Hello,

We supply yarn and knitting tools to craft shops. Many of our knitters buy yarn in skeins, which tangle unless they are wound first. We would like a hand-cranked yarn ball winder for the kitchen table that turns a 100 g skein into a centre-pull cake, usually about 100 mm across. We expect to sell 100,000 a year.

It has to hold on to the edge of a table 12 to 35 mm thick, without tools. Often only the first 35 mm of the underside is free. People tighten such things as hard as their fingers allow, so it must stand that. It must stay put with 25 N on the handle, and nothing may break if the yarn snags at that force.

Winding should feel light: 5 N at the handle at most, with 0.5 N of pull in the yarn. A 200 m skein should take under five minutes at one turn a second. The hand on the handle needs 15 mm of clearance from the table and from anything that swings round.

The yarn should go in from the side, with no end to poke through a hole. Its turns must cross evenly, so that the cake holds together. Tight cakes get pulled off with up to 30 N. The core they are wound on should also come off and go back by hand. Whatever reaches out to lead the yarn must stay put in use and fold away for the box.

Allow for 500 skeins in a dry home. The whole thing should weigh no more than 350 g.

Our landed cost must not pass 6 euros. The maker is a toy moulder who assembles by hand, with screwdrivers and a small press. They will take side movements on three moulds at most.

Regards,
Purchasing, yarn and tools

# The design

**What one skein asks of the crank**

An average wrap is about 70 mm across, or 0.22 m long. 200 m in 300 crank turns needs 0.67 m a turn, so just over three wraps. More wraps load the hand: 0.5 N on a 50 mm radius is 25 N mm at the head, multiplied by the ratio.

I choose 48:11, or 4.36. That gives 0.96 m a turn and about 3.5 minutes a skein. The spool's own slow turn adds about an eighth to yarn and load, which I leave out here. With a 57.5 mm crank the hand needs 25 × 4.36 / 57.5 = 1.9 N before friction, and I estimate 3 to 4 N with it. A 40 mm crank would need 2.7 N before friction, and could pass 5 N.

Other load cases are 25 N on the knob, 30 N pulling off a cake, 10 N leaning on the spool's top, and a clamp tightened to about 1.25 N m, which I take as 450 N. Strong fingers may reach twice that, 2.5 N m and 900 N.

**Crossing the yarn with a still eye**

| Option | Sized for a 100 mm cake | Result |
|---|---|---|
| Upright spool, guide moving up and down | About 58 mm of stroke: cross-grooved cam, follower and slide | More moving pieces and side movements; loses on cost |
| Spool leaning 20° | Lays 2 × 50 × tan 20° = 36 mm | Cake too flat |
| Spool leaning 30° | Lays 58 mm | Chosen |
| Spool leaning 40° | Lays 84 mm, but the plate's rim passes 0.6 mm above the housing | Too close |

The spool swings round an upright post while the eye stands still, so the yarn runs up and down once a turn. The two axes cross 39 mm above the spool's foot, near its middle. At 30° the plate's rim clears the housing by 3.7 mm.

The spool must also turn slowly in its carrier. A gear of 77 teeth rolls round a fixed pinion of 10 and advances 46.8° a turn. The pattern repeats after 77 turns, with loops 4.1 mm apart on a 100 mm cake. A whole ratio of 8 would repeat after 8 turns and leave 39 mm gaps.

**From a level crank to an upright post**

An upright crank beside the head would need its axis about 166 mm from the post to keep the knob 15 mm clear. A level crank hangs past the table's edge instead. A quarter-turn belt from a 15 mm pulley needs a 65 mm wheel, and runs off when cranked backwards. One bevel pair does the job with a 50 mm wheel, which reaches down into a well and up into a tower.

Head and crank run in plain greased bearings. At one crank turn a second the 5 mm post sees only 69 mm/s, so ball bearings would spend money for nothing.

**Keeping the fine gears in mesh**

The large gear would climb over its pinion if it could tilt. Its bearing is 22 mm long with 0.2 mm of play, so the teeth, 30 mm out, lift by 0.2 / 22 × 30 = 0.27 mm. A 10 mm bearing would allow 0.6 mm. A screw and washer hold the end play to 0.2 mm.

The post is set 29 mm into the base. 10 N across the spool's top, 136 mm above the base's grip on it, bends it at 1,360 / 12.3 = 111 MPa. The fixed pinion's flange and an E-clip keep the head on.

The spool locks to the plate by two tabs and a 60° twist. The plate slopes at 26°, close to the 30° at which the winding's lower edge falls away.

**Holding a table's edge**

A bent steel bolt hangs from the base and carries a sliding jaw and a wing nut. The jaw reaches 28.5 mm under the table. With 25 N down on the knob, the winder tips about its front feet with 25 × 74 mm = 1.85 N m; the clamp resists with 450 × 12 mm = 5.4 N m.

The pad's load acts 24 mm from the bolt, so under strong fingers the 8 mm shank bends at 21,600 / 50.3 = 430 MPa. On thick tables nearly the same moment reaches the thinner root of the thread, at an estimated 750 MPa, and that calls for class 10.9 steel, which yields at 940. The root of an M6 bolt would reach about 1,780 MPa and bend.

**Leading the yarn**

The guide is one bent wire. Its eye is an open coil with 2 mm gaps, through which the yarn slips sideways. The yarn's pull presses the wire's toe against a wall of the base. A moulded catch holds it upright, and a leaf spring holds it at any other angle.

**Pieces and processes**

| Pieces | Material | Process, and what it asks |
|---|---|---|
| Base, cover | ABS | Moulded, 2 mm main walls; bearings split at the seam, so no side movements; the base is moulded round the post |
| Carrier, plate, bobbin | ABS | Moulded along the spool's axis; openings let the core form the lock's undercuts |
| Knob, jaw | ABS | Moulded and cored; the jaw needs one side movement |
| Crank | Acetal | Moulded, grooved on both faces; side pins form its two holes |
| Carrier pinion, large gear | Acetal | Moulded; teeth draw along the axis |
| Drive gear, fixed pinion | PA6 | Moulded; unlike plastics run together |
| Post | 23MnB4 steel | Cold headed, clip groove turned, zinc plated |
| Crank shaft | C10C steel | Cut, knurled at both ends, zinc plated |
| Yarn guide | C10C wire, 3.5 mm | Bent, nickel plated |
| Clamp bolt | 23MnB4 steel | Thread cut, bent, flattened, hardened, zinc plated |
| Guide leaf | Stainless 301 | Stamped |
| Jaw pad | Rubber | Die-cut, self-adhesive |

Screws, washers, wing nut, E-clip and the disc that closes the sole are bought.

**Putting it together**

1. Stick on the sole disc. Fit clamp bolt, guide and leaf to the base.
2. Press crank and drive gear on the shaft. Lay them in the base set back, then slide them forward under the post's boss.
3. Close the cover and screw it from below.
4. Build the head: carrier, carrier pinion, large gear with its screw, fixed pinion. Lower it on the post and fit the clip.
5. Screw on the plate and twist on the bobbin.
6. Fit knob, jaw and wing nut.

**Check against the brief**

| Target | Verdict |
|---|---|
| 100 g skein | To be tested. A 100 mm cake holds about 280 cm³; lofty yarn will grow to about 115 mm, still inside the plate's 121 mm |
| Tables 12 to 35 mm | Met: 37 mm with the nut full on its thread; closes to about 7 mm, or 9 mm at full load |
| 35 mm of free underside | Met: 28.5 mm |
| Stays put at 25 N | Tipping met; sideways creep to be tested |
| Snag at 25 N | To be tested. I expect the lower gears to skip at 14 to 18 N, before a tooth breaks, but the soft guide wire can bend first |
| Hard tightening | Bolt met: at 900 N on thick tables the thread's root reaches an estimated 750 MPa against a yield of 940. Jaw and base to be tested |
| 5 N at the handle | 3 to 4 N estimated; to be tested |
| Under five minutes | Met: 3.5 |
| 15 mm for the hand | Met: the knob stands 18 mm outside the plate's sweep and 56 mm from the table's edge |
| Yarn in from the side | Met; thick yarn must squeeze through 2 mm |
| Turns cross evenly | Met: loops lie 4.1 mm apart on a 100 mm cake |
| 30 N pull | Tabs shear at only 0.6 MPa; screws and clip to be tested |
| Core off by hand | Met: 60° twist |
| Guide stays put and folds | Met: the yarn pulls it against its stop, and it folds through 180°. Folded, it hangs 123 mm below the feet, so the box is deep |
| 500 skeins | About 104,000 crank turns; to be tested |
| 350 g | About 340 g as modelled, of which the clamp bolt is 45 g: to be weighed |
| Three moulds with side movements | Met: two |
| 6 euros, at 100,000 a year | Not costed: piece prices, mould cavities and assembly time must be worked out before release. Plain bearings, the wire guide and the slide-free lock serve it |

Weak spots still open:

- The soft guide wire takes a set at an estimated 12 N at the eye, and can be bent back by hand. A snag on the bare core can put 10 N in the yarn before the gears skip, and twice that on the eye where the yarn doubles back. The guide needs harder wire.
- Knob and jaw have solid spots that may sink. They must be cored further, unless the buyer allows the marks.
- The large gear can still climb if its screw works loose. The screw must hold through the 500-skein test, or give way to a longer one.

design.py (build123d, millimetres) builds the pieces and their assembly, and ends with product, the parts list, where each made piece names the folder of its shop programs. Its other words: bodies: what moves as one, the first standing still; joins: how the copies of a body hold; joints: a tree, each at 0 in the pose drawn; holds_by: the pair that keeps a setting, or hand, or load; lifted: off the floor for this move; flexible: thin and springy; stops: copies that meet at the end of a range; couples: gears, screws, belts and cables; followers: pushed along until they touch; order: each copy with the way it comes from, and how far; show: about six seconds of the product at work; stands: false if it is held, hung or bolted down; mounted: what a wall, door or bench holds; comes_out: pulls right out; planet: wheels on a carrier; limbs: a latch, tab or flap that bends as part of its piece; yearly: how many are made in a year; spec: the ratings, loads, sizes and flows of such a product; turn: leaves its place by turning. Part 1 of 2:

FILE: design.py
"""Hand-cranked yarn ball winder with a table clamp and a wire guide."""
from math import acos, atan, atan2, cos, degrees, pi, radians, sin, tan

from build123d import *


WALL, RIB, DRAFT, RIB_DRAFT = 2, 1.5, 1.5, 0.6
PLAY = 0.2  # running fits, on the diameter and along the axis; all gears and bearings are greased
POST_PLAY = 0.15  # running fit on the steel post, which holds the fine gears in mesh
FIT = 0.1  # in seats that locate
GRIP = 0.08  # press fits, on the diameter under the knurl, whose crests stand 0.2 higher
SMALL_SCREW, SMALL_PILOT, SMALL_CLEAR, SMALL_BOSS = 2.9, 2.2, 3.2, 6.5
LARGE_SCREW, LARGE_PILOT = 3.9, 3
WASHER_T, KNOB_WASHER_T = 1, 0.8

# Housing. Its origin lies on the post's axis, in the seam; the crank is toward -y.
WIDTH, LENGTH, CORNER, SIDE_R, FRONT = 100, 116, 23, 550, -79
MIDDLE = FRONT + LENGTH / 2
COVER_H, COVER_EDGE = 9, 4.5
TOWER_FOOT, TOWER_TOP = (37, -10, -39), (24, 0, -22.5)  # radius, centre y, y of the flat front
TOWER_H, TOWER_HOLE = 27.5, 16
GRIP_RIBS, GRIP_PITCH, GRIP_H = 15, 2.5, 5
TRAY_H, TRAY_EDGE = 7.5, 5.5
RIM, LIP_H = 3.2, 2
WELL_DEPTH, WELL_FRONT, WELL_BACK = 28, (43, -29), (38.5, 23.5)  # half width, y
WELL_CORNER, WELL_EDGE = 6, 2.5
FLOOR = WALL - WELL_DEPTH
APRON = (20, -44)  # half width and y of the well's front part, which reaches the table's edge
FEET, FOOT_D, FOOT_H = ((12.5, -37), (30, 16)), 7, 0.6  # two pairs, which the clamp presses between
NOSE_W, NOSE_Y, NOSE_DEPTH = 18, -57, 20  # pocket for the clamp bolt's bend
SCREW_SPAN = (50, 97)  # four housing screws from below

# Post, and the boss that is moulded round its knurled shank
POST_D, POST_END, KEY_GROOVE = 5, -13, (4.2, -10, 2)  # diameter, height and width of the groove that keys it in
BOSS_D, BOSS_FOOT, BOSS_TOP = 11, -16, 16
CORE_HOLE, DISC_D, DISC_T = 14, 18, 0.3  # the boss's underside is moulded through the sole, and a disc closes the hole
COLLAR_D, COLLAR_TOP = 9, 18
NECK_D, LAND_L = 4.6, 6  # the carrier pinion runs on two lands, one at each end; the post steps down above the lower one
PIN_D, PIN_AF, POST_SHOULDER, PINION_TOP, POST_TOP = 3.6, 2.8, 39.2, 48, 50.5  # the fixed pinion slips on two flats
FLANGE_D, FLANGE_T = 12, 1  # of the fixed pinion, which keeps the head on when the cake is pulled off
CLIP_D, CLIP_T, CLIP_Z, CLIP_GROOVE = 2.3, 0.6, PINION_TOP + FIT, 0.65  # DIN 6799 E-clip

# Straight bevel gears, 48:11 from crank to carrier and 77:10 from post to bobbin
PRESSURE, SHIFT, BACKLASH = radians(20), 0.3, 0.25
DRIVE_MODULE, DRIVE_TEETH, PINION_TEETH = 1, 48, 11
HEAD_MODULE, LARGE_TEETH, FIXED_TEETH = 0.8, 77, 10
DRIVE_RING, DRIVE_WEB = (18.7, 24.8), (7, 9.5)  # radii; faces, from the post's axis
DRIVE_NOSE, DRIVE_SHOULDER, DRIVE_END = 5.8, 10.5, 21  # the hub's two thrust faces and its end, from the post's axis
PINION_FACE = (COLLAR_TOP + 0.5, DRIVE_RING[1] + 0.7)  # its teeth run on past the wheel's at both ends
SLEEVE_AF, SLEEVE_DRAFT = 8.4, 0.7
SHAFT_D, SHAFT_Y, SHAFT_L, KNURL_L = 5, -8, 70, 11  # it bottoms in the gear and in the crank
BEARING_W, BEARING_END, SET_BACK = 16, -20, 2.4  # the drive is laid in set back, then slid under the boss
FRONT_BEARING, GEAR_ROOM = -72, -3.2

# Crank and knob
CRANK_R, ARM_D, ARM_TIP, ARM_Y, ARM_BEND = 57.5, 12, 10, -91, 6.5
GROOVE_W, WEB = 4.4, 2.4
JOURNAL_D, JOURNAL_L, KNOB_PIN = 10, 13, 7.8
CRANK_GAP = 0.8  # to the housing's wall: the drive gear alone sets the end play
KNOB_Y, KNOB_L, KNOB_T, KNOB_ARC, KNOB_TIP = -98, 26, 17, 16, 3.3
KNOB_HOLE, KNOB_HOLE_X, KNOB_FACE, RECESS_D, RECESS_H = 3.5, 9, 2.5, 9.4, 4.8

# Head. Heights are along the bobbin's axis, from the apex where it crosses the post's.
APEX, TILT = 109.5, 30
CUP_R, LOBE_R, LOBE_X, CUP_FLOOR, CUP_RIM, CUP_RIB_H = 36, 13.5, 36.5, -65, -52, 8.5
HUB_W, HUB_FOOT, HUB_TOP = 14.4, 28.5, POST_SHOULDER - 1.5 * PLAY  # upright, from the seam
AXLE_D, AXLE_END, AXLE_SHOULDER = 9.5, -74, -52
GEAR_FACES, GEAR_RIM, DRUM_D, KEY_D, KEY_W, KEY_H = (-61, -55.7), 25.5, 26, 10, 2, 1.5
GATE_R, RELIEF_W, RELIEF_L, RELIEF_H = 3.3, 3, 9, 0.8  # the large gear's gate, and the groove over it in the plate's seat
SOCKET = -39  # the floor that the bobbin stands on

# Plate and bobbin, from the socket's floor
PLATE_R, PLATE_TOP, PLATE_RIM, PLATE_SLOPE, PLATE_BROW = 60.5, 7, -16.5, 26, 55
RIDGES, RIDGE_R, RIDGE_PITCH, RIDGE_H = 7, 25.5, 4.7, 0.4
OPENING_R, OPENING_ANGLE = 24.2, 30
TAB_H, TAB_ANGLE, TAB_CORNER, TWIST, DETENT = 2.5, 26, 0.8, 60, 0.22
FLOOR_RIBS = 6
BOBBIN_FOOT, BOBBIN_TOP, BOBBIN_H, BOBBIN_WALL = 21, 20, 88.5, 1.6
LEDGE_DEPTH, DISH_DEPTH, DIMPLE_R, SLIT_DEPTH, SLIT_W = 5, 10, 4.5, 6.8, (0.8, 2.6)

# Yarn guide. The yarn pulls its toe against a wall; it folds the other way, down and under, away from the head.
WIRE_D, WIRE_BEND, WIRE_CHAMFER = 3.5, 4, 0.5
GUIDE_X, GUIDE_Y, GUIDE_Z, GUIDE_ARM, GUIDE_H = -15, 57, -21, 84.5, 123.5
EYE_R, EYE_PITCH, EYE_ANGLE, TAIL = 5, 5.5, 555, 22
TOE_Y, TOE_H, FOLD = 4.5, 16, 180
CATCH_L, CATCH_ROOT, CATCH_W, CATCH_T, CATCH_TOOTH = 17.5, 1.5, 3.4, 2.6, 0.8  # moulded tongue that clicks over the toe's tip
CATCH_Z = GUIDE_Z + TOE_H + 2 * PLAY
LEAF_W, LEAF_T, LEAF_Y, LEAF_FOOT, LEAF_ARM, LEAF_TIP = 11, 0.8, 15, 18, 18, 4  # the arm reaches from the bend to the wire
LEAF_ANGLE, LEAF_FREE, LEAF_BEND = 4, 4, 4  # bent LEAF_FREE degrees further than it sits: 1.25 mm of set, 44 N
LEAF_SCREWS, LEAF_BOSS = (4.5, 14), 10  # from the bend
LEAF_SEAT = GUIDE_Z - WIRE_D / 2 / cos(radians(LEAF_ANGLE)) - LEAF_ARM * tan(radians(LEAF_ANGLE))

# Table clamp, with an ISO metric M8 x 1.25 thread
BOLT_D, BOLT_PITCH, BOLT_Y, BOLT_END, BOLT_THREAD = 8, 1.25, -49, -103, 38  # the plain shank takes the jaw's moment
LEG_Z, LEG_L, LEG_BEND, FLAT_L, ANCHOR = -10, 26.5, 9, 10, 21.5  # bent top, screwed into the base
FLAT_T, FLAT_W = 0.4 * BOLT_D, 1.96 * BOLT_D
JAW_Z, JAW_W, JAW_REACH, JAW_NOSE, JAW_DECK, JAW_FLARE = -69.5, 24.5, 35.5, 17, 25.5, 6
TUBE_D, TUBE_H, JAW_BORE, FENCE_Y = 16, 34, 8.4, 7
PAD_Y, PAD_W, PAD_L, PAD_T, PAD_STEP = 19, 23, 14, 3, 0.8
TOE_IN = 1.5  # the pad's seat rises by so many degrees, and lies flat once the jaw has cocked on its bolt
SERRATION, DECK_GROOVES = 2.2, 5
NUT_H, NUT_SPAN, WING_H = 8, 31, 12

CRANK_ANGLE, KNOB_ANGLE, SWING, NUT_ANGLE = 31, 33, -86.5, -64
SPIN = (11 * 360 + (SWING + 90) * FIXED_TEETH) / LARGE_TEETH

ON, UNDER, DOWN = (Align.CENTER, Align.CENTER, Align.MIN), (Align.CENTER, Align.CENTER, Align.MAX), Rot(Y=180)
LEAN = Pos(Z=APEX) * Rot(Y=TILT)  # the head's frame, seen from the post's
UPRIGHT = LEAN.inverse()
PAD_SEAT = Pos(0, PAD_Y, JAW_DECK + PAD_STEP) * Rot(X=TOE_IN)  # on the jaw


def level(z):
    return Plane.XY.offset(z)


def across(y):
    """The plane square to the crank's shaft at y; its normal points to -y."""
    return Plane.XZ.offset(-y)


def polar(radius, angle):
    return radius * cos(angle), radius * sin(angle)


def core_pin(d, depth):
    """A moulded hole, down from z = 0, that narrows to d."""
    with BuildPart() as pin:
        Cone(d / 2, d / 2 + depth * tan(radians(RIB_DRAFT)), depth, align=UNDER)
    return pin.part


def sector(inner, outer, start, end):
    """Two opposite pieces of a ring, between two angles."""
    with BuildSketch() as ring:
        with PolarLocations(0, 2):
            Polygon((0, 0), *(polar(2 * outer, radians(a)) for a in (start, (start + end) / 2, end)), align=None)
        Circle(outer, mode=Mode.INTERSECT)
        Circle(inner, mode=Mode.SUBTRACT)
    return ring.sketch


def bevel(module, teeth, mate, shaft_angle):
    """Slope of the tip cone, and the tooth gaps, of a bevel gear that hangs below its apex. A gap lies on +x."""
    cone = atan2(sin(radians(shaft_angle)), mate / teeth + cos(radians(shaft_angle)))
    shift, backlash = (SHIFT, 0) if teeth < mate else (-SHIFT, BACKLASH * module)
    distance, pitch = module * teeth / 2 / sin(cone), module * teeth / 2 / cos(cone)
    base, root, tip = pitch * cos(PRESSURE), pitch - module * (1.25 - shift), pitch + module * (1.05 + shift)
    gap = module * (pi / 2 - 2 * shift * tan(PRESSURE)) + backlash

    def flank(radius, size, side):
        roll = acos(min(base / radius, 1))
        x, y = polar(radius, gap / 2 / pitch + tan(roll) - roll - tan(PRESSURE) + PRESSURE)
        return size * (x - pitch), size * y * side

    outward, start = Vector(sin(cone), 0, -cos(cone)), max(base, root)
    with BuildPart() as cutter:
        for size in (0.7, 1.1):
            with BuildSketch(Plane(outward * distance * size, (cos(cone), 0, sin(cone)), -outward)):
                with BuildLine():
                    for side in (1, -1):
                        ThreePointArc(*(flank(r, size, side) for r in (start, (2 * start + tip) / 3, tip)))
                        Line(flank(tip, size, side), (size * (tip - pitch + module / 2), 0))
                        if root < base:
                            Line(flank(root, size, side), flank(base, size, side))
                    Line(flank(root, size, 1), flank(root, size, -1))
                make_face()
        loft(ruled=True)
    return tan(cone + atan(module * (1 + shift) / distance)), [Rot(Z=k * 360 / teeth) * cutter.part for k in range(teeth)]


def plan(inset):
    """The housing from above, so far inside its outline: straight ends, slightly bowed sides and round corners."""
    with BuildSketch() as outline:
        with Locations((0, MIDDLE)):
            Rectangle(2 * WIDTH, LENGTH - 2 * inset)
        for side in (1, -1):
            with Locations(Location((side * (SIDE_R - WIDTH / 2), MIDDLE), 90)):
                Circle(SIDE_R - inset, mode=Mode.INTERSECT)
        fillet(outline.vertices(), CORNER - inset)
    return outline.sketch


def pan(inset, height, edge):
    """The plan, carried up or down from the seam to a rounded edge."""
    with BuildPart() as body:
        extrude(plan(inset), abs(height), taper=DRAFT)
        fillet(body.edges().group_by(Axis.Z)[-1], edge)
    return body.part if height > 0 else body.part.mirror(Plane.XY)


def base_form(inset):
    """Tray, well and nose: the base's outside, or the same form so far inside it."""
    with BuildPart() as body:
        with BuildSketch(level(inset - TRAY_H + 1)):
            side = (APRON, (APRON[0], WELL_FRONT[1]), WELL_FRONT, WELL_BACK)
            Polygon(*side, *((-x, y) for x, y in reversed(side)), align=None)
            fillet(vertices(), WELL_CORNER)
            offset(amount=-inset)
        extrude(amount=TRAY_H - 1 - WELL_DEPTH, taper=DRAFT)
        fillet(body.edges().group_by(Axis.Z)[0], WELL_EDGE - inset)
        with BuildSketch(level(inset - TRAY_H + 1)), Locations((0, NOSE_Y + inset)):
            RectangleRounded(NOSE_W - 2 * inset, WELL_FRONT[1] - NOSE_Y, 5 - inset, align=(Align.CENTER, Align.MIN))
        extrude(amount=TRAY_H - 1 - NOSE_DEPTH, taper=DRAFT)
        add(pan(inset * RIM / WALL, inset - TRAY_H, TRAY_EDGE - inset * 1.5))
    return body.part


def base_pockets(grow=0):
    """Rooms from below, under the post's boss and for the guide; grown, the walls round them"""
    wire, leaf, bend = (WIRE_D + PLAY) / 2, LEAF_W / 2 + 2 * PLAY, WIRE_BEND - 0.5
    rooms = (  # from and to, across from the root; from and to, along y; height
        (-LEAF_TIP - 1, LEAF_ARM - 1, LEAF_Y - leaf, LEAF_Y + leaf, GUIDE_Z - 1 + grow),  # the leaf's arm
        (0, LEAF_ARM + LEAF_FOOT + 1, LEAF_Y - leaf, LEAF_Y + leaf, LEAF_SEAT + grow),  # its seat
        (-wire, wire, TOE_Y, WELL_BACK[1], GUIDE_Z + WIRE_D / 2 + grow),  # the root's channel
        (-bend, wire, TOE_Y, TOE_Y + WIRE_BEND, GUIDE_Z + bend + grow),  # the root's bend
        (-CATCH_L - CATCH_ROOT, wire, TOE_Y - wire, TOE_Y + wire, CATCH_Z - 0.7 * grow))  # the toe's swing, with the catch for a roof
    with BuildPart() as pockets:
        with BuildSketch(level(-WELL_DEPTH)):
            Circle(CORE_HOLE / 2 + grow)
        extrude(amount=BOSS_FOOT + WELL_DEPTH + 1.5 * grow, taper=DRAFT)
        for x0, x1, y0, y1, top in rooms:
            with BuildSketch(level(top)), Locations((GUIDE_X + x0 - grow, y0 - grow)):
                Rectangle(x1 - x0 + 2 * grow, y1 - y0 + 2 * grow, align=Align.MIN)
            extrude(amount=-WELL_DEPTH - top, taper=-RIB_DRAFT)
        if grow:
            add(base_form(WALL / 2), mode=Mode.INTERSECT)
    return pockets.part


def guide_catch():
    """Its tooth stands behind the upright toe: steep on that side, with a long lead-in on the other"""
    tooth, low = -WIRE_D / 2 - 0.3, -CATCH_TOOTH - 2 * PLAY
    with BuildPart() as catch:
        with BuildSketch(level(CATCH_Z - WALL)), Locations((GUIDE_X - CATCH_L, TOE_Y)):  # its root bridges the end of the toe's room
            Rectangle(CATCH_ROOT + WALL - PLAY, WIRE_D + 2 * WALL, align=(Align.MAX, Align.CENTER))
        extrude(amount=WALL + CATCH_T, taper=DRAFT)
        with BuildSketch(across(TOE_Y)), Locations((GUIDE_X, CATCH_Z)):
            Polygon((-CATCH_L - 1, 0), (tooth - 2.6, 0), (tooth, low), (tooth + 0.85, 0), (tooth + 0.8, CATCH_T), (-CATCH_L - 1, CATCH_T), align=None)
        extrude(amount=CATCH_W / 2, both=True)
    return catch.part


def bearing_block(front, height):
    """Half of the drive gear's bearing, from the seam up or down; its hollow holds grease"""
    with BuildPart() as half:
        for wall, taper, mode in ((0, -RIB_DRAFT, Mode.ADD), (1.8, RIB_DRAFT, Mode.SUBTRACT)):
            with BuildSketch(), Locations((0, (front + BEARING_END) / 2)):
                Rectangle(BEARING_W - 3 * wall, front - BEARING_END - 2 * wall)
            extrude(amount=height, taper=taper, mode=mode)
    return half.part


def shaft_bores():
    """The bearings of the drive gear's hub and of the crank, half in the base and half in the cover"""
    with BuildPart() as bores:
        for start, end in ((-DRIVE_WEB[1], -DRIVE_END), (FRONT + JOURNAL_L, FRONT - 1)):
            with BuildSketch(across(start)):
                Circle(JOURNAL_D / 2 + 0.75 * PLAY)
            extrude(amount=start - end)
    return bores.part


def make_base():
    seat, pad = LEG_Z - FLAT_T / 2, DRIVE_NOSE - FIT
    with BuildPart() as webs:  # they brace the post's boss
        with BuildSketch(level(FLOOR)):
            Rectangle(2 * WELL_BACK[0] + WALL, WEB)
            Rectangle(WEB, WELL_BACK[1] - 1, align=(Align.CENTER, Align.MIN))
        extrude(amount=BOSS_TOP - FLOOR, taper=RIB_DRAFT)
        with Locations((0, 0, FLOOR)):
            Cone(WELL_BACK[0] + WELL_DEPTH, BOSS_D / 2 - 1, BOSS_TOP - FLOOR, align=ON, mode=Mode.INTERSECT)
    with BuildPart() as frame:  # it carries the clamp bolt's leg out to the feet
        for wall, taper, mode in ((0, RIB_DRAFT, Mode.ADD), (WEB, -RIB_DRAFT, Mode.SUBTRACT)):
            with BuildSketch(level(FLOOR)), Locations((0, BOLT_Y + ANCHOR)):
                Rectangle(2 * APRON[0] - 1 - 2 * wall, FLAT_L - 2 * wall)
            extrude(amount=seat - FLOOR, taper=taper, mode=mode)
        with Locations((0, BOLT_Y + ANCHOR, seat)):
            Cone(SMALL_BOSS / 2 + 0.8, SMALL_BOSS / 2 + 0.6, seat - FLOOR, align=UNDER)
            add(core_pin(SMALL_PILOT, seat - FLOOR), mode=Mode.SUBTRACT)
    with BuildPart() as base:
        add(base_form(0))
        with BuildSketch():  # lip that closes the seam
            add(plan(WALL + PLAY))
            add(plan(RIM), mode=Mode.SUBTRACT)
            with Locations((0, FRONT)):
                Rectangle(BEARING_W, 4 * RIM, mode=Mode.SUBTRACT)
        extrude(amount=LIP_H)
        add(base_form(WALL), mode=Mode.SUBTRACT)
        with Locations(*((side * x, y, -WELL_DEPTH) for x, y in FEET for side in (1, -1))):
            Cone(FOOT_D / 2 - 0.2, FOOT_D / 2, FOOT_H, align=UNDER)
        add(base_pockets(WALL))
        with BuildSketch(level(FLOOR)), Locations((0, GEAR_ROOM)):  # clears the drive gear's teeth
            Rectangle(2 * CORE_HOLE, CORE_HOLE, align=(Align.CENTER, Align.MAX))
        extrude(amount=-FLOOR, taper=-RIB_DRAFT, mode=Mode.SUBTRACT)
        add(webs.part)
        add(bearing_block(-DRIVE_SHOULDER - SET_BACK - PLAY, FLOOR))
        with BuildSketch(level(WALL - TRAY_H)), Locations((0, FRONT_BEARING)):  # the crank's bearing
            Rectangle(BEARING_W, RIB)
        extrude(amount=TRAY_H - WALL, taper=DRAFT)
        with BuildSketch(level(BOSS_FOOT)):
            Circle(BOSS_D / 2)
        extrude(amount=BOSS_TOP - BOSS_FOOT, taper=RIB_DRAFT)
        with BuildSketch(level(BOSS_FOOT)):  # pad that stops the drive gear short of too deep a mesh
            Rectangle(POST_D, pad - BOSS_FOOT * tan(radians(RIB_DRAFT)), align=(Align.CENTER, Align.MAX))
        extrude(amount=JOURNAL_D / 2 - BOSS_FOOT, taper=RIB_DRAFT)
        add(frame.part)
        with Locations((0, BOLT_Y, WALL - NOSE_DEPTH)):
            Hole(JAW_BORE / 2, WALL)
        with Locations(*((GUIDE_X + LEAF_ARM + x, LEAF_Y, LEAF_SEAT) for x in LEAF_SCREWS)):  # bosses for the guide's leaf
            Cone(SMALL_BOSS / 2, SMALL_BOSS / 2 - 0.1, LEAF_BOSS, align=ON)
            add(DOWN * core_pin(SMALL_PILOT, LEAF_BOSS), mode=Mode.SUBTRACT)
        add([base_pockets(), make_post(), shaft_bores()], mode=Mode.SUBTRACT)
        add(guide_catch())
        with Locations((0, MIDDLE, WALL - TRAY_H)):
            with Locations(*((side * SCREW_SPAN[0] / 2, side * SCREW_SPAN[1] / 2) for side in (1, -1))):  # sockets that dowel the cover
                Cone(SMALL_BOSS / 2 + 1.3, SMALL_BOSS / 2 + 1.2, WALL, align=ON)
                Cone((SMALL_BOSS + FIT) / 2 - PLAY, SMALL_BOSS / 2, WALL, align=ON, mode=Mode.SUBTRACT)
            with GridLocations(*SCREW_SPAN, 2, 2):
                Hole(SMALL_CLEAR / 2, WALL)
    return base.part


def cover_form(inset):
    """Lid and tower: the cover's outside, or the same form so far inside it."""
    with BuildPart() as body:
        add(pan(inset, COVER_H - inset, COVER_EDGE - inset))
        for (radius, centre, flat), z in ((TOWER_FOOT, COVER_H), (TOWER_TOP, TOWER_H)):
            with BuildSketch(level(z - inset)) as section:
                with Locations((0, centre)):
                    Circle(radius - inset)
                with Locations((0, flat + inset)):
                    Rectangle(WIDTH, LENGTH, align=(Align.CENTER, Align.MAX), mode=Mode.SUBTRACT)
                fillet(section.vertices().group_by(Axis.Y)[0], 0.55 * radius - inset)
        loft(ruled=True)
        fillet(body.edges().group_by(Axis.Z)[-1], 2.5 - inset)
        deck = body.faces().filter_by(Plane.XY).sort_by(Axis.Z)[1]
        fillet(deck.inner_wires()[0].edges(), 3 + inset)
    return body.part


def make_cover():
    with BuildPart() as ribs:
        add(bearing_block(-DRIVE_SHOULDER - 1.25 * PLAY, TOWER_H))  # its front takes the drive gear's thrust
        with BuildSketch(level(TOWER_H)), Locations((0, BEARING_END + 1)):
            Rectangle(RIB, BEARING_END - TOWER_FOOT[2], align=(Align.CENTER, Align.MAX))
        extrude(amount=COVER_H - WALL - TOWER_H, taper=RIB_DRAFT)
        with BuildSketch(level(COVER_H)), Locations((0, FRONT_BEARING)):
            Rectangle(BEARING_W, RIB)
        extrude(amount=-COVER_H, taper=RIB_DRAFT)
        add(cover_form(WALL / 2), mode=Mode.INTERSECT)
    with BuildPart() as cover:
        add(cover_form(0))
        spread = degrees(GRIP_PITCH * (GRIP_RIBS - 1) / SIDE_R)
        for side, facing in ((-1, 0), (1, 180)):  # fine ribs on both sides
            with Locations((side * (SIDE_R - WIDTH / 2), MIDDLE)), PolarLocations(SIDE_R - 0.35, GRIP_RIBS, facing - spread / 2, spread, endpoint=True):
                Cone(0.9, 0.3, GRIP_H, align=ON)
        add(cover_form(WALL), mode=Mode.SUBTRACT)
        add(ribs.part)
        with Locations((0, MIDDLE, WALL - TRAY_H)), GridLocations(*SCREW_SPAN, 2, 2):
            boss_h = TRAY_H + COVER_H - 2 * WALL
            Cone(SMALL_BOSS / 2 - PLAY, SMALL_BOSS / 2, boss_h + 0.5, align=ON)
            add(DOWN * core_pin(SMALL_PILOT, boss_h), mode=Mode.SUBTRACT)
        with Locations((0, 0, TOWER_H)):
            Hole(TOWER_HOLE / 2, WALL)
        add(shaft_bores(), mode=Mode.SUBTRACT)
    return cover.part

def make_crank():
    """Its shaft lies along y and its arm along +x."""
    hub, shoulder, pin_end = FRONT - CRANK_GAP, KNOB_Y + PLAY / 2, KNOB_Y - KNOB_L + RECESS_H - PLAY / 2
    with BuildPart() as crank:
        with BuildLine():
            FilletPolyline((0, hub), (0, ARM_Y), (CRANK_R, ARM_Y), (CRANK_R, shoulder), radius=ARM_BEND)
        with BuildSketch(across(hub)):
            Circle(ARM_D / 2)
        with BuildSketch(across(shoulder)), Locations((CRANK_R, 0)):
            Circle(ARM_TIP / 2)
        sweep(multisection=True)
        with BuildSketch(level(WEB / 2)):
            with BuildLine():
                FilletPolyline((0, hub - WALL - GROOVE_W / 2), (0, ARM_Y), (CRANK_R, ARM_Y), (CRANK_R, shoulder), radius=ARM_BEND)
                offset(amount=GROOVE_W / 2)
            make_face()
            with Locations((CRANK_R, shoulder + WALL)):
                Rectangle(2 * ARM_D, ARM_D, align=(Align.CENTER, Align.MAX), mode=Mode.SUBTRACT)
        groove = extrude(amount=ARM_D / 2, taper=-DRAFT, mode=Mode.SUBTRACT)
        mirror(groove, Plane.XY, mode=Mode.SUBTRACT)
        with BuildSketch(across(hub)):  # journal, with the shaft's socket
            Circle(JOURNAL_D / 2)
        extrude(amount=-JOURNAL_L)
        with BuildSketch(across(SHAFT_Y - SHAFT_L)):
            Circle((SHAFT_D - GRIP) / 2)
        extrude(amount=-JOURNAL_L, mode=Mode.SUBTRACT)
        with Locations(across(shoulder) * Pos(X=CRANK_R) * DOWN):  # the knob's pin
            add(core_pin(KNOB_PIN, shoulder - pin_end))
        with Locations(across(pin_end) * Pos(X=CRANK_R)):
            add(core_pin(LARGE_PILOT, shoulder - pin_end - 1), mode=Mode.SUBTRACT)
    return crank.part


def lens(inset):
    """The knob's outline, so far inside it."""
    with BuildSketch() as outline:
        with Locations((0, KNOB_T / 2 - KNOB_ARC)):
            Circle(KNOB_ARC - inset)
        with Locations((0, KNOB_ARC - KNOB_T / 2)):
            Circle(KNOB_ARC - inset, mode=Mode.INTERSECT)
        fillet(outline.vertices().filter_by_position(Axis.Y, -1, 1), max(KNOB_TIP - inset, 2.5))
    return outline.sketch


def make_knob():
    bore_l = KNOB_L - RECESS_H
    with BuildPart() as knob:
        loft([lens(0), level(KNOB_L) * lens(0.4)], ruled=True)
        fillet(knob.edges().group_by(Axis.Z)[-1], 0.8)
        with BuildSketch():  # cored from the back
            add(lens(1.5))
            Circle(RECESS_D / 2 + 1.2, mode=Mode.SUBTRACT)
            Rectangle(KNOB_PIN, KNOB_T, mode=Mode.SUBTRACT)
        extrude(amount=KNOB_L - KNOB_FACE, taper=RIB_DRAFT, mode=Mode.SUBTRACT)
        add(DOWN * core_pin(KNOB_PIN + PLAY, bore_l), mode=Mode.SUBTRACT)
        with Locations((0, 0, KNOB_L)):
            add(core_pin(RECESS_D, RECESS_H), mode=Mode.SUBTRACT)
            with GridLocations(2 * KNOB_HOLE_X, 0, 2, 1):
                Hole(KNOB_HOLE / 2, KNOB_FACE)
    return knob.part


def make_crank_shaft():
    """Knurled at both ends, for the drive gear and the crank"""
    with BuildPart() as shaft:
        Cylinder(SHAFT_D / 2, SHAFT_L, align=ON)
        chamfer(shaft.edges().filter_by(GeomType.CIRCLE), 0.5)
    return shaft.part


def make_drive_gear():
    """Its hub is its journal, and runs between the post's boss and the cover's bearing. The bore is blind."""
    slope, gaps = bevel(DRIVE_MODULE, DRIVE_TEETH, PINION_TEETH, 90)
    (inner, outer), (front, back), hub, bore = DRIVE_RING, DRIVE_WEB, JOURNAL_D / 2, (SHAFT_D - GRIP) / 2
    with BuildPart() as gear:
        with BuildSketch(Plane.XZ):
            Polygon((0, SHAFT_Y), (bore, SHAFT_Y), (bore, SHAFT_Y - LAND_L), (bore + 0.15, -DRIVE_END), (hub - 0.1, -DRIVE_END), (hub, -DRIVE_SHOULDER),
                    (hub + 2, -DRIVE_SHOULDER), (hub + 3, -back), (outer + 0.1, -back), (outer, -outer / slope), (inner, -inner / slope),
                    (inner - 0.1, -front), (hub, -front), (hub - 1, -DRIVE_NOSE), (0, -DRIVE_NOSE), align=None)
        revolve(axis=Axis.Z)
        add(gaps, mode=Mode.SUBTRACT)
    return gear.part


def sleeve(length, width):
    """The tapered square by which the carrier pinion turns the carrier."""
    with BuildPart() as square:
        with BuildSketch(level(HUB_FOOT)):
            Rectangle(length, width)
        extrude(amount=HUB_TOP - HUB_FOOT, taper=SLEEVE_DRAFT)
    return square.part


def make_carrier_pinion():
    """It stands on the post's collar by a plain ring."""
    slope, gaps = bevel(DRIVE_MODULE, PINION_TEETH, DRIVE_TEETH, 90)
    low, top = PINION_FACE
    with BuildPart() as pinion:
        with Locations((0, 0, low)):
            Cone(low * slope, top * slope, top - low, align=ON)
        add([DOWN * gap for gap in gaps], mode=Mode.SUBTRACT)
        with Locations((0, 0, COLLAR_TOP)):
            Cylinder(POST_D / 2 + 0.95, low - COLLAR_TOP, align=ON)
        with Locations((0, 0, top)):  # shoulder that carries the head
            Cone(HUB_W / 2 + 0.15, HUB_W / 2, HUB_FOOT - top, align=ON)
        add(sleeve(SLEEVE_AF, SLEEVE_AF))
        with BuildSketch(Plane.XZ):
            lower, upper = (POST_D + POST_PLAY) / 2, (NECK_D + POST_PLAY) / 2
            Polygon((0, COLLAR_TOP), (lower, COLLAR_TOP), (lower, COLLAR_TOP + LAND_L + 1),
                    (upper, HUB_TOP - LAND_L), (upper, HUB_TOP), (0, HUB_TOP), align=None)
        revolve(axis=Axis.Z, mode=Mode.SUBTRACT)
    return pinion.part


def post_outline():
    """Radius and height, from the shank's end up to the pin, before the flats and grooves are made."""
    return [(0, POST_END), (POST_D / 2 - 0.4, POST_END), (POST_D / 2, POST_END + 0.4), (POST_D / 2, BOSS_TOP), (COLLAR_D / 2, BOSS_TOP),
            (COLLAR_D / 2, COLLAR_TOP), (POST_D / 2, COLLAR_TOP), (POST_D / 2, COLLAR_TOP + LAND_L), (NECK_D / 2, COLLAR_TOP + LAND_L + 0.5),
            (NECK_D / 2, POST_SHOULDER), (PIN_D / 2, POST_SHOULDER), (PIN_D / 2, POST_TOP - 0.6), (PIN_D / 2 - 0.6, POST_TOP), (0, POST_TOP)]


def make_post():
    with BuildPart() as post:
        with BuildSketch(Plane.XZ):
            Polygon(*post_outline(), align=None)
            for d, z, width in (KEY_GROOVE, (CLIP_D, CLIP_Z, CLIP_GROOVE)):
                with Locations((d / 2, z)):
                    Rectangle(POST_D, width, align=Align.MIN, mode=Mode.SUBTRACT)
        revolve(axis=Axis.Z)
        with Locations((0, 0, POST_SHOULDER)), GridLocations(0, PIN_AF + POST_D, 1, 2):
            Box(POST_D, POST_D, POST_TOP - POST_SHOULDER, align=ON, mode=Mode.SUBTRACT)
    return post.part


def make_fixed_pinion():
    slope, gaps = bevel(HEAD_MODULE, FIXED_TEETH, LARGE_TEETH, TILT)
    foot, top = APEX - POST_SHOULDER - FLANGE_T, APEX - PINION_TOP
    with BuildPart() as pinion:
        with Locations((0, 0, -foot)):
            Cone(foot * slope, top * slope, foot - top, align=ON)
        add(gaps, mode=Mode.SUBTRACT)
        with Locations((0, 0, -foot)):
            Cylinder(FLANGE_D / 2, FLANGE_T, align=UNDER)
        with BuildSketch(level(-top)):
            Circle((PIN_D + FIT) / 2)
            Rectangle(POST_D, PIN_AF + FIT, mode=Mode.INTERSECT)
        extrude(amount=top - foot - FLANGE_T, mode=Mode.SUBTRACT)
        with Locations((0, 0, -foot - FLANGE_T)):  # lead-in
            Cone(PIN_D / 2 + 0.3, PIN_AF / 2 - 0.2, 1.5, align=ON, mode=Mode.SUBTRACT)
    return pinion.part


def cup(inset):
    """The carrier's pear-shaped cup: its outside, or the same form so far inside it."""
    with BuildPart() as body:
        with BuildSketch() as pear:
            Circle(CUP_R - inset)
            with Locations((LOBE_X, 0)):
                Circle(LOBE_R - inset)
            fillet([v for v in pear.vertices() if abs(v.Y) > 1], 8 + inset)
        extrude(amount=CUP_RIM - CUP_FLOOR - inset, taper=DRAFT)
        fillet(body.edges().group_by(Axis.Z)[-1], 2.5 - inset)
    return Pos(Z=CUP_RIM) * body.part.mirror(Plane.XY)


def socket_relief(width):
    """The side of the hub's socket that is drawn upward along the bobbin's axis: the mould has no angled slide"""
    foot = (UPRIGHT * Pos(-SLEEVE_AF / 2, 0, HUB_FOOT)).position
    with BuildPart() as relief:
        with BuildSketch(level(foot.Z - 1)), Locations((foot.X + 1, 0)):
            Rectangle(SLEEVE_AF, width, align=(Align.MAX, Align.CENTER))
        extrude(amount=CUP_RIM - foot.Z, taper=-RIB_DRAFT)
    return relief.part


def rib_fan(angles, start, reach):
    """Ribs under the cup's floor, which spread from the bearing or the keels and slope up to the cup's wall"""
    with BuildPart() as ribs:
        with BuildSketch(level(CUP_FLOOR + 1)), Locations(*(Rot(Z=angle) * Pos(X=start) for angle in angles)):
            Rectangle(reach - start, WALL, align=(Align.MIN, Align.CENTER))
        extrude(amount=-CUP_RIB_H - 1, taper=DRAFT)
        with Locations((0, 0, CUP_FLOOR + 1.2)):
            Cone(0.4 * reach, 1.3 * reach, CUP_RIB_H + 1, align=UNDER, mode=Mode.INTERSECT)
    return ribs.part


def make_carrier():
    """Drawn about the bobbin's axis; the hub's socket runs along the post."""
    half, square, axle, keels = HUB_W / 2, SLEEVE_AF - GRIP / 2, AXLE_D / 2 + 2.7, HUB_W - WEB - 1
    with BuildPart() as socket:
        add([UPRIGHT * sleeve(2 * HUB_W, square), socket_relief(square)])
        add(UPRIGHT * sleeve(square, HUB_W), mode=Mode.INTERSECT)
    with BuildPart() as hub:
        for reach in (HUB_W, -HUB_W):
            with BuildSketch(level(CUP_FLOOR)), Locations((LOBE_X, 0)):
                Rectangle(2 * HUB_W, HUB_W)
            extrude(amount=reach, taper=DRAFT)
        with BuildSketch(UPRIGHT * across(HUB_W).location):
            Polygon((-half, HUB_FOOT), (half - 1.4, HUB_FOOT), (half, HUB_FOOT + 2.2), (half, HUB_TOP), (-half, HUB_TOP), align=None)
        extrude(amount=2 * HUB_W, mode=Mode.INTERSECT)
    with BuildPart() as carrier:
        add(cup(0))
        add(cup(WALL), mode=Mode.SUBTRACT)
        add(hub.part)
        add(rib_fan(range(45, 360, 45), 0, CUP_R - 1.5))
        with Locations((LOBE_X - 4, 0)):
            add(rib_fan((110, -110), keels / 2, 0.7 * CUP_R))
        with BuildSketch(level(CUP_FLOOR)), GridLocations(0, keels, 1, 2):  # two keels from the bearing to the hub
            Rectangle(LOBE_X - 2, WEB, align=(Align.MIN, Align.CENTER))
        extrude(amount=-CUP_RIB_H, taper=DRAFT)
        for end in (AXLE_END + PLAY, AXLE_SHOULDER):  # bearing of the large gear
            with BuildSketch(level(CUP_FLOOR)):
                Circle(axle)
            extrude(amount=end - CUP_FLOOR, taper=DRAFT)
        with Locations((0, 0, AXLE_SHOULDER)):
            add(core_pin(AXLE_D + PLAY, AXLE_SHOULDER - AXLE_END), mode=Mode.SUBTRACT)
        with Locations(UPRIGHT * Pos(Z=HUB_TOP)):  # room for the fixed pinion's flange
            Cone(FLANGE_D / 2 + 0.4, FLANGE_D / 2 + 0.9, 3, align=ON, mode=Mode.SUBTRACT)
        add(socket.part, mode=Mode.SUBTRACT)
    return carrier.part


def make_large_gear():
    slope, gaps = bevel(HEAD_MODULE, LARGE_TEETH, FIXED_TEETH, TILT)
    (low, high), drum, top = GEAR_FACES, AXLE_SHOULDER + WALL, SOCKET - WALL
    with BuildPart() as gear:
        with BuildSketch(Plane.XZ):
            Polygon((0, top), (0, AXLE_END), (AXLE_D / 2, AXLE_END), (AXLE_D / 2 + (AXLE_SHOULDER - AXLE_END) * tan(radians(RIB_DRAFT)), AXLE_SHOULDER),
                    (DRUM_D / 2 - WALL - 0.5, AXLE_SHOULDER), (DRUM_D / 2 - WALL, high - WALL), (GEAR_RIM - 1, high - WALL), (GEAR_RIM + 1, low),
                    (-low * slope, low), (-high * slope, high), (DRUM_D / 2, high), (DRUM_D / 2 - 0.5, drum),
                    (KEY_D / 2, drum), (KEY_D / 2 - 0.1, top), align=None)
        revolve(axis=Axis.Z)
        add(gaps, mode=Mode.SUBTRACT)
        with Locations(Pos(Z=top), Pos(Z=AXLE_END) * DOWN):
            add(core_pin(LARGE_PILOT, (top - AXLE_END) / 2), mode=Mode.SUBTRACT)
        with BuildSketch(level(drum)), GridLocations(KEY_D, 0, 2, 1):  # grooves for the plate's keys
            Rectangle(2 * KEY_H, KEY_W)
        extrude(amount=top - drum, taper=-RIB_DRAFT, mode=Mode.SUBTRACT)
    return gear.part


def plate_height(radius):
    return PLATE_TOP - (radius - BOBBIN_FOOT) * tan(radians(PLATE_SLOPE))


def lock_pockets():
    """The two openings that the bobbin's tabs drop through, and the two races that they turn into."""
    with BuildPart() as openings:
        with BuildSketch(level(PLATE_TOP + 1)):
            add(sector(BOBBIN_FOOT - 1, OPENING_R + PLAY, -OPENING_ANGLE / 2 - 0.5, OPENING_ANGLE / 2 + 0.5))
        extrude(amount=-PLATE_TOP - 1, taper=DRAFT)
    with BuildPart() as races:
        with BuildSketch(level(-WALL)):
            add(sector(BOBBIN_FOOT - 0.5, OPENING_R + 0.1, -TWIST - TAB_ANGLE / 2 - 0.4, 1 - OPENING_ANGLE / 2))
        extrude(amount=WALL + TAB_H + PLAY, taper=DRAFT)
        with PolarLocations(OPENING_R - PLAY - DETENT + 2, 2, -TWIST + TAB_ANGLE / 2 + 1.5):  # detents behind the tabs
            Cone(1.9, 2.1, 2 * TAB_H + WALL, mode=Mode.SUBTRACT)
    return openings.part, races.part


def make_plate():
    socket, under = BOBBIN_FOOT + PLAY, WALL / cos(radians(PLATE_SLOPE))
    downhill, hub_end = polar(1, radians(-PLATE_SLOPE)), AXLE_SHOULDER + WALL + 0.5 - SOCKET
    with BuildPart() as ribs:  # they brace the hub against a knock on the bobbin
        with BuildSketch(level(-WALL)), PolarLocations(KEY_D / 2 + 1, FLOOR_RIBS):
            Rectangle(BOBBIN_FOOT, RIB, align=(Align.MIN, Align.CENTER))
        extrude(amount=hub_end + WALL, taper=RIB_DRAFT)
        with Locations((0, 0, -WALL)):
            Cone(KEY_D / 2 + WALL + 1, BOBBIN_FOOT - 1, -hub_end - WALL - 1, align=UNDER, mode=Mode.INTERSECT)
    with BuildPart() as plate:
        with BuildSketch(level(plate_height(OPENING_R + WALL) - 0.5)):  # walls round the lock
            add(sector(BOBBIN_FOOT + 1, OPENING_R + WALL, -TWIST - TAB_ANGLE / 2 - 5, OPENING_ANGLE / 2 + 5))
        extrude(amount=0.5 - plate_height(OPENING_R + WALL) - WALL, taper=DRAFT)
        with BuildSketch(Plane.XZ):
            with BuildLine():
                top = Polyline((PLATE_BROW - 1, plate_height(PLATE_BROW - 1) - under), (socket + WALL + PLAY, plate_height(socket + WALL + PLAY) - under),
                               (socket + WALL, -WALL), (KEY_D / 2 + WALL + PLAY, -WALL), (KEY_D / 2 + WALL, hub_end), (KEY_D / 2 + 0.05, hub_end),
                               (KEY_D / 2 - 0.05, -WALL), (2.1, -WALL), (2.1, 0), (socket, 0), (socket + 0.1, plate_height(socket + 0.1)),
                               (PLATE_BROW, plate_height(PLATE_BROW)))
                TangentArc(top @ 1, (PLATE_R, PLATE_RIM), tangent=downhill)
                TangentArc(top @ 0, (PLATE_R - WALL, PLATE_RIM), tangent=downhill)
                Line((PLATE_R, PLATE_RIM), (PLATE_R - WALL, PLATE_RIM))
            make_face()
            with Locations(*((r := RIDGE_R + k * RIDGE_PITCH, plate_height(r) + RIDGE_H - 1.2) for k in range(RIDGES))):
                Circle(1.15)
        revolve(axis=Axis.Z)
        add(ribs.part)
        with BuildSketch(level(-WALL)), GridLocations(KEY_D, 0, 2, 1):  # keys
            Rectangle(2 * KEY_H - 2 * PLAY, KEY_W)
        extrude(amount=hub_end + WALL, taper=RIB_DRAFT)
        with BuildSketch(level(-WALL)):  # clears the large gear's gate, whichever way round the keys go in
            Rectangle(RELIEF_W, RELIEF_L)
        extrude(amount=RELIEF_H, taper=DRAFT, mode=Mode.SUBTRACT)
        add(list(lock_pockets()), mode=Mode.SUBTRACT)
    return plate.part


def make_bobbin():
    rim, ledge, dish = BOBBIN_TOP - BOBBIN_WALL, BOBBIN_H - LEDGE_DEPTH, BOBBIN_H - DISH_DEPTH
    with BuildPart() as bobbin:
        with BuildSketch(Plane.XZ) as section:
            with BuildLine():
                wall = Polyline((rim - 2, ledge - 3), (rim - 0.45, ledge - 3), (BOBBIN_FOOT - BOBBIN_WALL, 0), (BOBBIN_FOOT, 0),
                                (BOBBIN_TOP, BOBBIN_H), (rim, BOBBIN_H), (rim - 0.8, ledge), (rim - 2, ledge))
                TangentArc((DIMPLE_R, dish), wall @ 1, tangent=(1, 0.1))
                TangentArc((0, dish + 0.6), (DIMPLE_R, dish), tangent=(1, 0))
                TangentArc((0, dish - WALL), wall @ 0, tangent=(1, 0))
                Line((0, dish + 0.6), (0, dish - WALL))
            make_face()
            fillet(section.vertices().group_by(Axis.Y)[-1], 0.7)
        revolve(axis=Axis.Z)
        with BuildSketch(Plane.XZ), Locations((0, BOBBIN_H - SLIT_DEPTH)):  # slits that wedge the yarn's end
            low, high = SLIT_W
            Polygon((-low / 2, 0), (low / 2, 0), (high / 2, SLIT_DEPTH), (-high / 2, SLIT_DEPTH), align=None)
        extrude(amount=BOBBIN_FOOT, both=True, mode=Mode.SUBTRACT)
        with BuildSketch() as tabs:  # their round corners ride over the detents
            add(sector(BOBBIN_FOOT - 1, OPENING_R - PLAY, -TAB_ANGLE / 2, TAB_ANGLE / 2))
            fillet([v for v in tabs.vertices() if abs(v.X) > BOBBIN_FOOT and abs(v.Y) > 1], TAB_CORNER)
        extrude(amount=TAB_H)
    return bobbin.part


def make_yarn_guide():
    """Its origin is where the root, which is its pivot along y, turns into the arm."""
    toe, leaves = TOE_Y - GUIDE_Y, radians(EYE_ANGLE)
    coil = [(EYE_PITCH * turn / 2 / pi - GUIDE_ARM, EYE_R * (1 - cos(turn)), GUIDE_H + EYE_R * sin(turn)) for turn in (leaves * k / 16 for k in range(17))]
    with BuildPart() as guide:
        with BuildLine():
            FilletPolyline((0, toe, TOE_H), (0, toe, 0), (0, 0, 0), (-GUIDE_ARM, 0, 0), coil[0], radius=WIRE_BEND)
            eye = Spline(coil, tangents=((0, 0, 1), (0, sin(leaves), cos(leaves))), tangent_scalars=(1, 1))
            Line(eye @ 1, eye @ 1 + eye % 1 * TAIL)
        with BuildSketch(level(TOE_H)), Locations((0, toe)):
            Circle(WIRE_D / 2)
        sweep()
        chamfer([end.edge() for end in guide.faces().filter_by(GeomType.PLANE)], WIRE_CHAMFER)
    return guide.part


def make_guide_leaf():
    """Cantilever spring that presses the guide's root into its channel, so that it stays where it is turned. Its origin is the bend, on the seat"""
    x, z = polar(LEAF_ARM + LEAF_TIP, radians(LEAF_ANGLE))
    with BuildPart() as leaf:
        with BuildSketch(Plane.XZ):
            with BuildLine():
                FilletPolyline((LEAF_FOOT, 0), (0, 0), (-x, z), radius=LEAF_BEND)
                offset(amount=LEAF_T, side=Side.LEFT)
            make_face()
        extrude(amount=LEAF_W / 2, both=True)
        with Locations(*((x, 0) for x in LEAF_SCREWS)):
            Hole(SMALL_CLEAR / 2)
    return leaf.part


def make_clamp_bolt():
    """Its origin is where the axes of shank and leg meet."""
    round_from = LEG_L - FLAT_L - 0.9 * BOLT_D
    with BuildPart() as bolt:
        with BuildLine():
            FilletPolyline((0, 0, BOLT_END - LEG_Z), (0, 0, 0), (0, round_from, 0), radius=LEG_BEND)
        with BuildSketch(level(BOLT_END - LEG_Z)):
            Circle(BOLT_D / 2)
        sweep()
        chamfer(bolt.edges().group_by(Axis.Z)[0], 0.6)
        with BuildSketch(across(round_from)):
            Circle(BOLT_D / 2)
        with BuildSketch(across(LEG_L - FLAT_L)):
            Rectangle(FLAT_W, FLAT_T)
        loft()
        with BuildSketch(across(LEG_L)):
            Rectangle(FLAT_W, FLAT_T)
        extrude(amount=FLAT_L)
        with Locations((0, ANCHOR, FLAT_T)):
            Hole(SMALL_CLEAR / 2)
    return bolt.part


def jaw_hollow():
    """Open toward the nose and the sloping underside; the walls thicken toward the tube's foot"""
    roof = JAW_DECK - 2.5
    with BuildPart() as hollow:
        for y, low, high, drop in ((JAW_REACH + 1, 6.5, JAW_W / 2 - WALL, 0), (2, 4, 6.2, 0.4)):
            with BuildSketch(across(y)):
                Polygon((-low, drop - 1), (low, drop - 1), (high, roof - drop), (-high, roof - drop), align=None)
        loft(ruled=True)
        with BuildSketch(across(JAW_REACH + 1)):  # rib under the pad
            Rectangle(RIB, 3 * JAW_DECK)
        extrude(amount=JAW_REACH, taper=-RIB_DRAFT, mode=Mode.SUBTRACT)
        Cylinder(TUBE_D / 2 - 0.5, 2 * TUBE_H, mode=Mode.SUBTRACT)
    return hollow.part

def make_clamp_jaw():
    """It stands on the wing nut, with its nose toward +y."""
    tube, half = TUBE_D / 2, JAW_W / 2
    with BuildPart() as jaw:
        for z, heel, back, front, nose, reach in ((0, tube - 0.3, -0.5, 0.4 - tube, 8.5, JAW_REACH - 2),
                                                  (JAW_DECK - JAW_FLARE, tube + 0.8, 0, -tube, half - 0.3, JAW_REACH - 0.3),
                                                  (JAW_DECK - WALL, half, FENCE_Y - WALL, -tube - 0.1, half, JAW_REACH)):
            with BuildSketch(level(z)):
                with BuildLine():
                    Polyline((heel, back), (nose, reach), (-nose, reach), (-heel, back))
                    ThreePointArc((-heel, back), (0, front), (heel, back))
                make_face()
        loft(ruled=True)
        extrude(jaw.faces().sort_by(Axis.Z)[-1], WALL)
        with BuildSketch(Plane.YZ):
            Polygon((2, 0), (JAW_REACH, 0), (JAW_REACH, JAW_NOSE), align=None)
        extrude(amount=JAW_W, both=True, mode=Mode.SUBTRACT)
        Cone(tube - 0.8, tube - 0.5, JAW_DECK, align=ON)
        with BuildSketch(level(JAW_DECK)), Locations((0, FENCE_Y)):  # fence that meets the table's edge
            Rectangle(JAW_W, WALL, align=(Align.CENTER, Align.MAX))
        extrude(amount=TUBE_H - JAW_DECK, taper=DRAFT)
        fillet(jaw.edges().group_by(Axis.Z)[-1].sort_by(SortBy.LENGTH)[:2], 2)
        with BuildSketch(level(JAW_DECK)):
            Circle(tube)
        extrude(amount=TUBE_H - JAW_DECK, taper=DRAFT)
        with BuildSketch(PAD_SEAT):  # step that the pad is stuck on
            Rectangle(JAW_W - 0.5, PAD_L + 1, align=(Align.CENTER, Align.MIN))
        extrude(amount=-2 * PAD_STEP, taper=-2 * TOE_IN)
        with BuildSketch(Plane.YZ):  # serrations
            with Locations(*((PAD_Y - (k + 0.5) * SERRATION, JAW_DECK) for k in range(DECK_GROOVES))):
                RegularPolygon(0.5, 4)
        extrude(amount=JAW_W, both=True, mode=Mode.SUBTRACT)
        add(jaw_hollow(), mode=Mode.SUBTRACT)
        with Locations(Pos(Z=TUBE_H), DOWN):
            add(core_pin(JAW_BORE, TUBE_H / 2), mode=Mode.SUBTRACT)
        with Locations((0, 0, TUBE_H)):
            Cone(JAW_BORE / 2, tube - 2.4, 2, align=UNDER, mode=Mode.SUBTRACT)
    return jaw.part


def make_jaw_pad():
    """Self-adhesive rubber that grips the table's underside."""
    with BuildPart() as pad:
        with BuildSketch():
            RectangleRounded(PAD_W, PAD_L, 1)
        extrude(amount=PAD_T)
    return pad.part


def make_wing_nut():
    with BuildPart() as nut:
        with BuildSketch(Plane.XZ) as wing:
            Polygon((5, 0.5), (7.5, 0.5), (NUT_SPAN / 2, WING_H - 3.5), (NUT_SPAN / 2 - 3, WING_H), (5, NUT_H - 1), align=None)
            fillet(wing.vertices().sort_by(Axis.X)[-2:], 1.2)
            mirror(about=Plane.YZ)
        extrude(amount=1.6, both=True)
        Cone(8, 5.2, NUT_H, align=ON)
        Hole(BOLT_D / 2)
    return nut.part


def make_screw(d, length):
    """Thread-forming pan head screw with a cross recess."""
    head, high = 0.95 * d, 0.83 * d
    with BuildPart() as screw:
        with BuildSketch(Plane.XZ) as section:
            Polygon((0, -length), (0.1 * d, -length), (d / 2, 0.8 * d - length), (d / 2, 0), (head, 0), (head, high), (0, high), align=None)
            fillet(section.vertices().group_by(Axis.Y)[-1].sort_by(Axis.X)[-1], 0.45 * d)
        revolve(axis=Axis.Z)
        with BuildSketch(level(high)):
            Rectangle(d, d / 4)
            Rectangle(d / 4, d)
        extrude(amount=-d / 2, mode=Mode.SUBTRACT)
    return screw.part


def make_washer(bore, outside, thickness):
    with BuildPart() as washer:
        Cylinder(outside / 2, thickness, align=ON)
        Hole(bore / 2)
    return washer.part


def make_sole_disc():
    with BuildPart() as disc:
        Cylinder(DISC_D / 2, DISC_T, align=UNDER)
    return disc.part


def make_post_clip():
    with BuildPart() as clip:
        with BuildSketch():
            Circle(3)
            Circle(CLIP_D / 2, mode=Mode.SUBTRACT)
            Rectangle(4, CLIP_D - 0.3, align=(Align.MIN, Align.CENTER), mode=Mode.SUBTRACT)
        extrude(amount=CLIP_T)
    return clip.part


HOUSING = Pos(Z=-BOLT_END)
CRANK = HOUSING * Rot(Y=-CRANK_ANGLE)
KNOB = CRANK * Pos(CRANK_R, KNOB_Y) * Rot(X=90)
CARRIER = HOUSING * Rot(Z=SWING)
HEAD = CARRIER * LEAN
SPINDLE = HEAD * Rot(Z=SPIN)
LEAF = HOUSING * Pos(GUIDE_X + LEAF_ARM, LEAF_Y, LEAF_SEAT)
JAW = HOUSING * Pos(0, BOLT_Y, JAW_Z)
PAD = JAW * PAD_SEAT * Pos(Y=PAD_L / 2 + 0.5)
PIN_END = KNOB_L - RECESS_H + PLAY / 2
DRIVE_RATIO = DRIVE_TEETH / PINION_TEETH

if __name__ == "__main__":
    small_screw, large_screw = make_screw(SMALL_SCREW, 9.5), make_screw(LARGE_SCREW, 13)
    assembly = Compound(children=[
        HOUSING * make_base(),  # Base-1
        HOUSING * make_cover(),  # Cover-1
        *[HOUSING * Pos(0, MIDDLE, -TRAY_H) * place * DOWN * small_screw for place in GridLocations(*SCREW_SPAN, 2, 2)],  # Housing screw
        CRANK * make_crank(),  # Crank-1
        CRANK * Pos(Y=SHAFT_Y) * Rot(X=90) * make_crank_shaft(),  # Crank shaft-1
        HOUSING * Rot(Y=(SWING + 90) / DRIVE_RATIO) * Rot(X=-90) * make_drive_gear(),  # Drive gear-1
        KNOB * Rot(Z=KNOB_ANGLE - CRANK_ANGLE) * make_knob(),  # Knob-1
        KNOB * Pos(Z=PIN_END) * make_washer(4.3, 9, KNOB_WASHER_T),  # Knob washer-1
        KNOB * Pos(Z=PIN_END + KNOB_WASHER_T) * large_screw,  # Knob screw-1
        HOUSING * make_post(),  # Post-1
        HOUSING * Pos(Z=-WELL_DEPTH) * make_sole_disc(),  # Sole disc-1
        CARRIER * make_carrier_pinion(),  # Carrier pinion-1
        HEAD * make_carrier(),  # Carrier-1
        HOUSING * Pos(Z=APEX) * make_fixed_pinion(),  # Fixed pinion-1
        CARRIER * Pos(Z=CLIP_Z) * Rot(Z=90) * make_post_clip(),  # Post clip-1
        SPINDLE * make_large_gear(),  # Large gear-1
        SPINDLE * Pos(Z=AXLE_END - WASHER_T) * make_washer(4.3, 12, WASHER_T),  # Gear washer-1
        SPINDLE * Pos(Z=AXLE_END - WASHER_T) * DOWN * large_screw,  # Gear screw-1
        SPINDLE * Pos(Z=SOCKET) * make_plate(),  # Plate-1
        SPINDLE * Pos(Z=SOCKET) * large_screw,  # Plate screw-1
        SPINDLE * Pos(Z=SOCKET) * Rot(Z=-TWIST) * make_bobbin(),  # Bobbin-1
        HOUSING * Pos(GUIDE_X, GUIDE_Y, GUIDE_Z) * make_yarn_guide(),  # Yarn guide-1
        LEAF * make_guide_leaf(),  # Guide leaf-1
        *[LEAF * Pos(x, 0, -LEAF_T) * DOWN * small_screw for x in LEAF_SCREWS],  # Leaf screw
        HOUSING * Pos(0, BOLT_Y, LEG_Z) * make_clamp_bolt(),  # Clamp bolt-1
        HOUSING * Pos(0, BOLT_Y + ANCHOR, LEG_Z + FLAT_T / 2) * small_screw,  # Anchor screw-1
        JAW * make_clamp_jaw(),  # Clamp jaw-1
        PAD * make_jaw_pad(),  # Jaw pad-1
        JAW * Rot(Z=NUT_ANGLE) * DOWN * make_wing_nut(),  # Wing nut-1
    ])

WHITE, GREY = "#f1efea plastic", "#85898e plastic"
UP, BELOW, TO_CRANK, TO_GUIDE = [0, 0, 1], [0, 0, -1], [0, -1, 0], [0, 1, 0]
ALONG, BACK = HEAD.z_axis.direction, -HEAD.z_axis.direction
SIDEWAYS = CARRIER.x_axis.direction
CLAMP_AT = JAW.position
CLAMP_OPEN, CLAMP_SHUT = BOLT_END - JAW_Z, BOLT_END + BOLT_THREAD - JAW_Z
EYE_AT = (HOUSING * Pos(GUIDE_X - GUIDE_ARM, GUIDE_Y, GUIDE_Z + GUIDE_H)).position
CATCH_AT = Vector(GUIDE_X - CATCH_L + PLAY, TOE_Y, CATCH_Z + CATCH_T / 2)

product = {
    "name": "Yarn ball winder",
    "yearly": 100000,
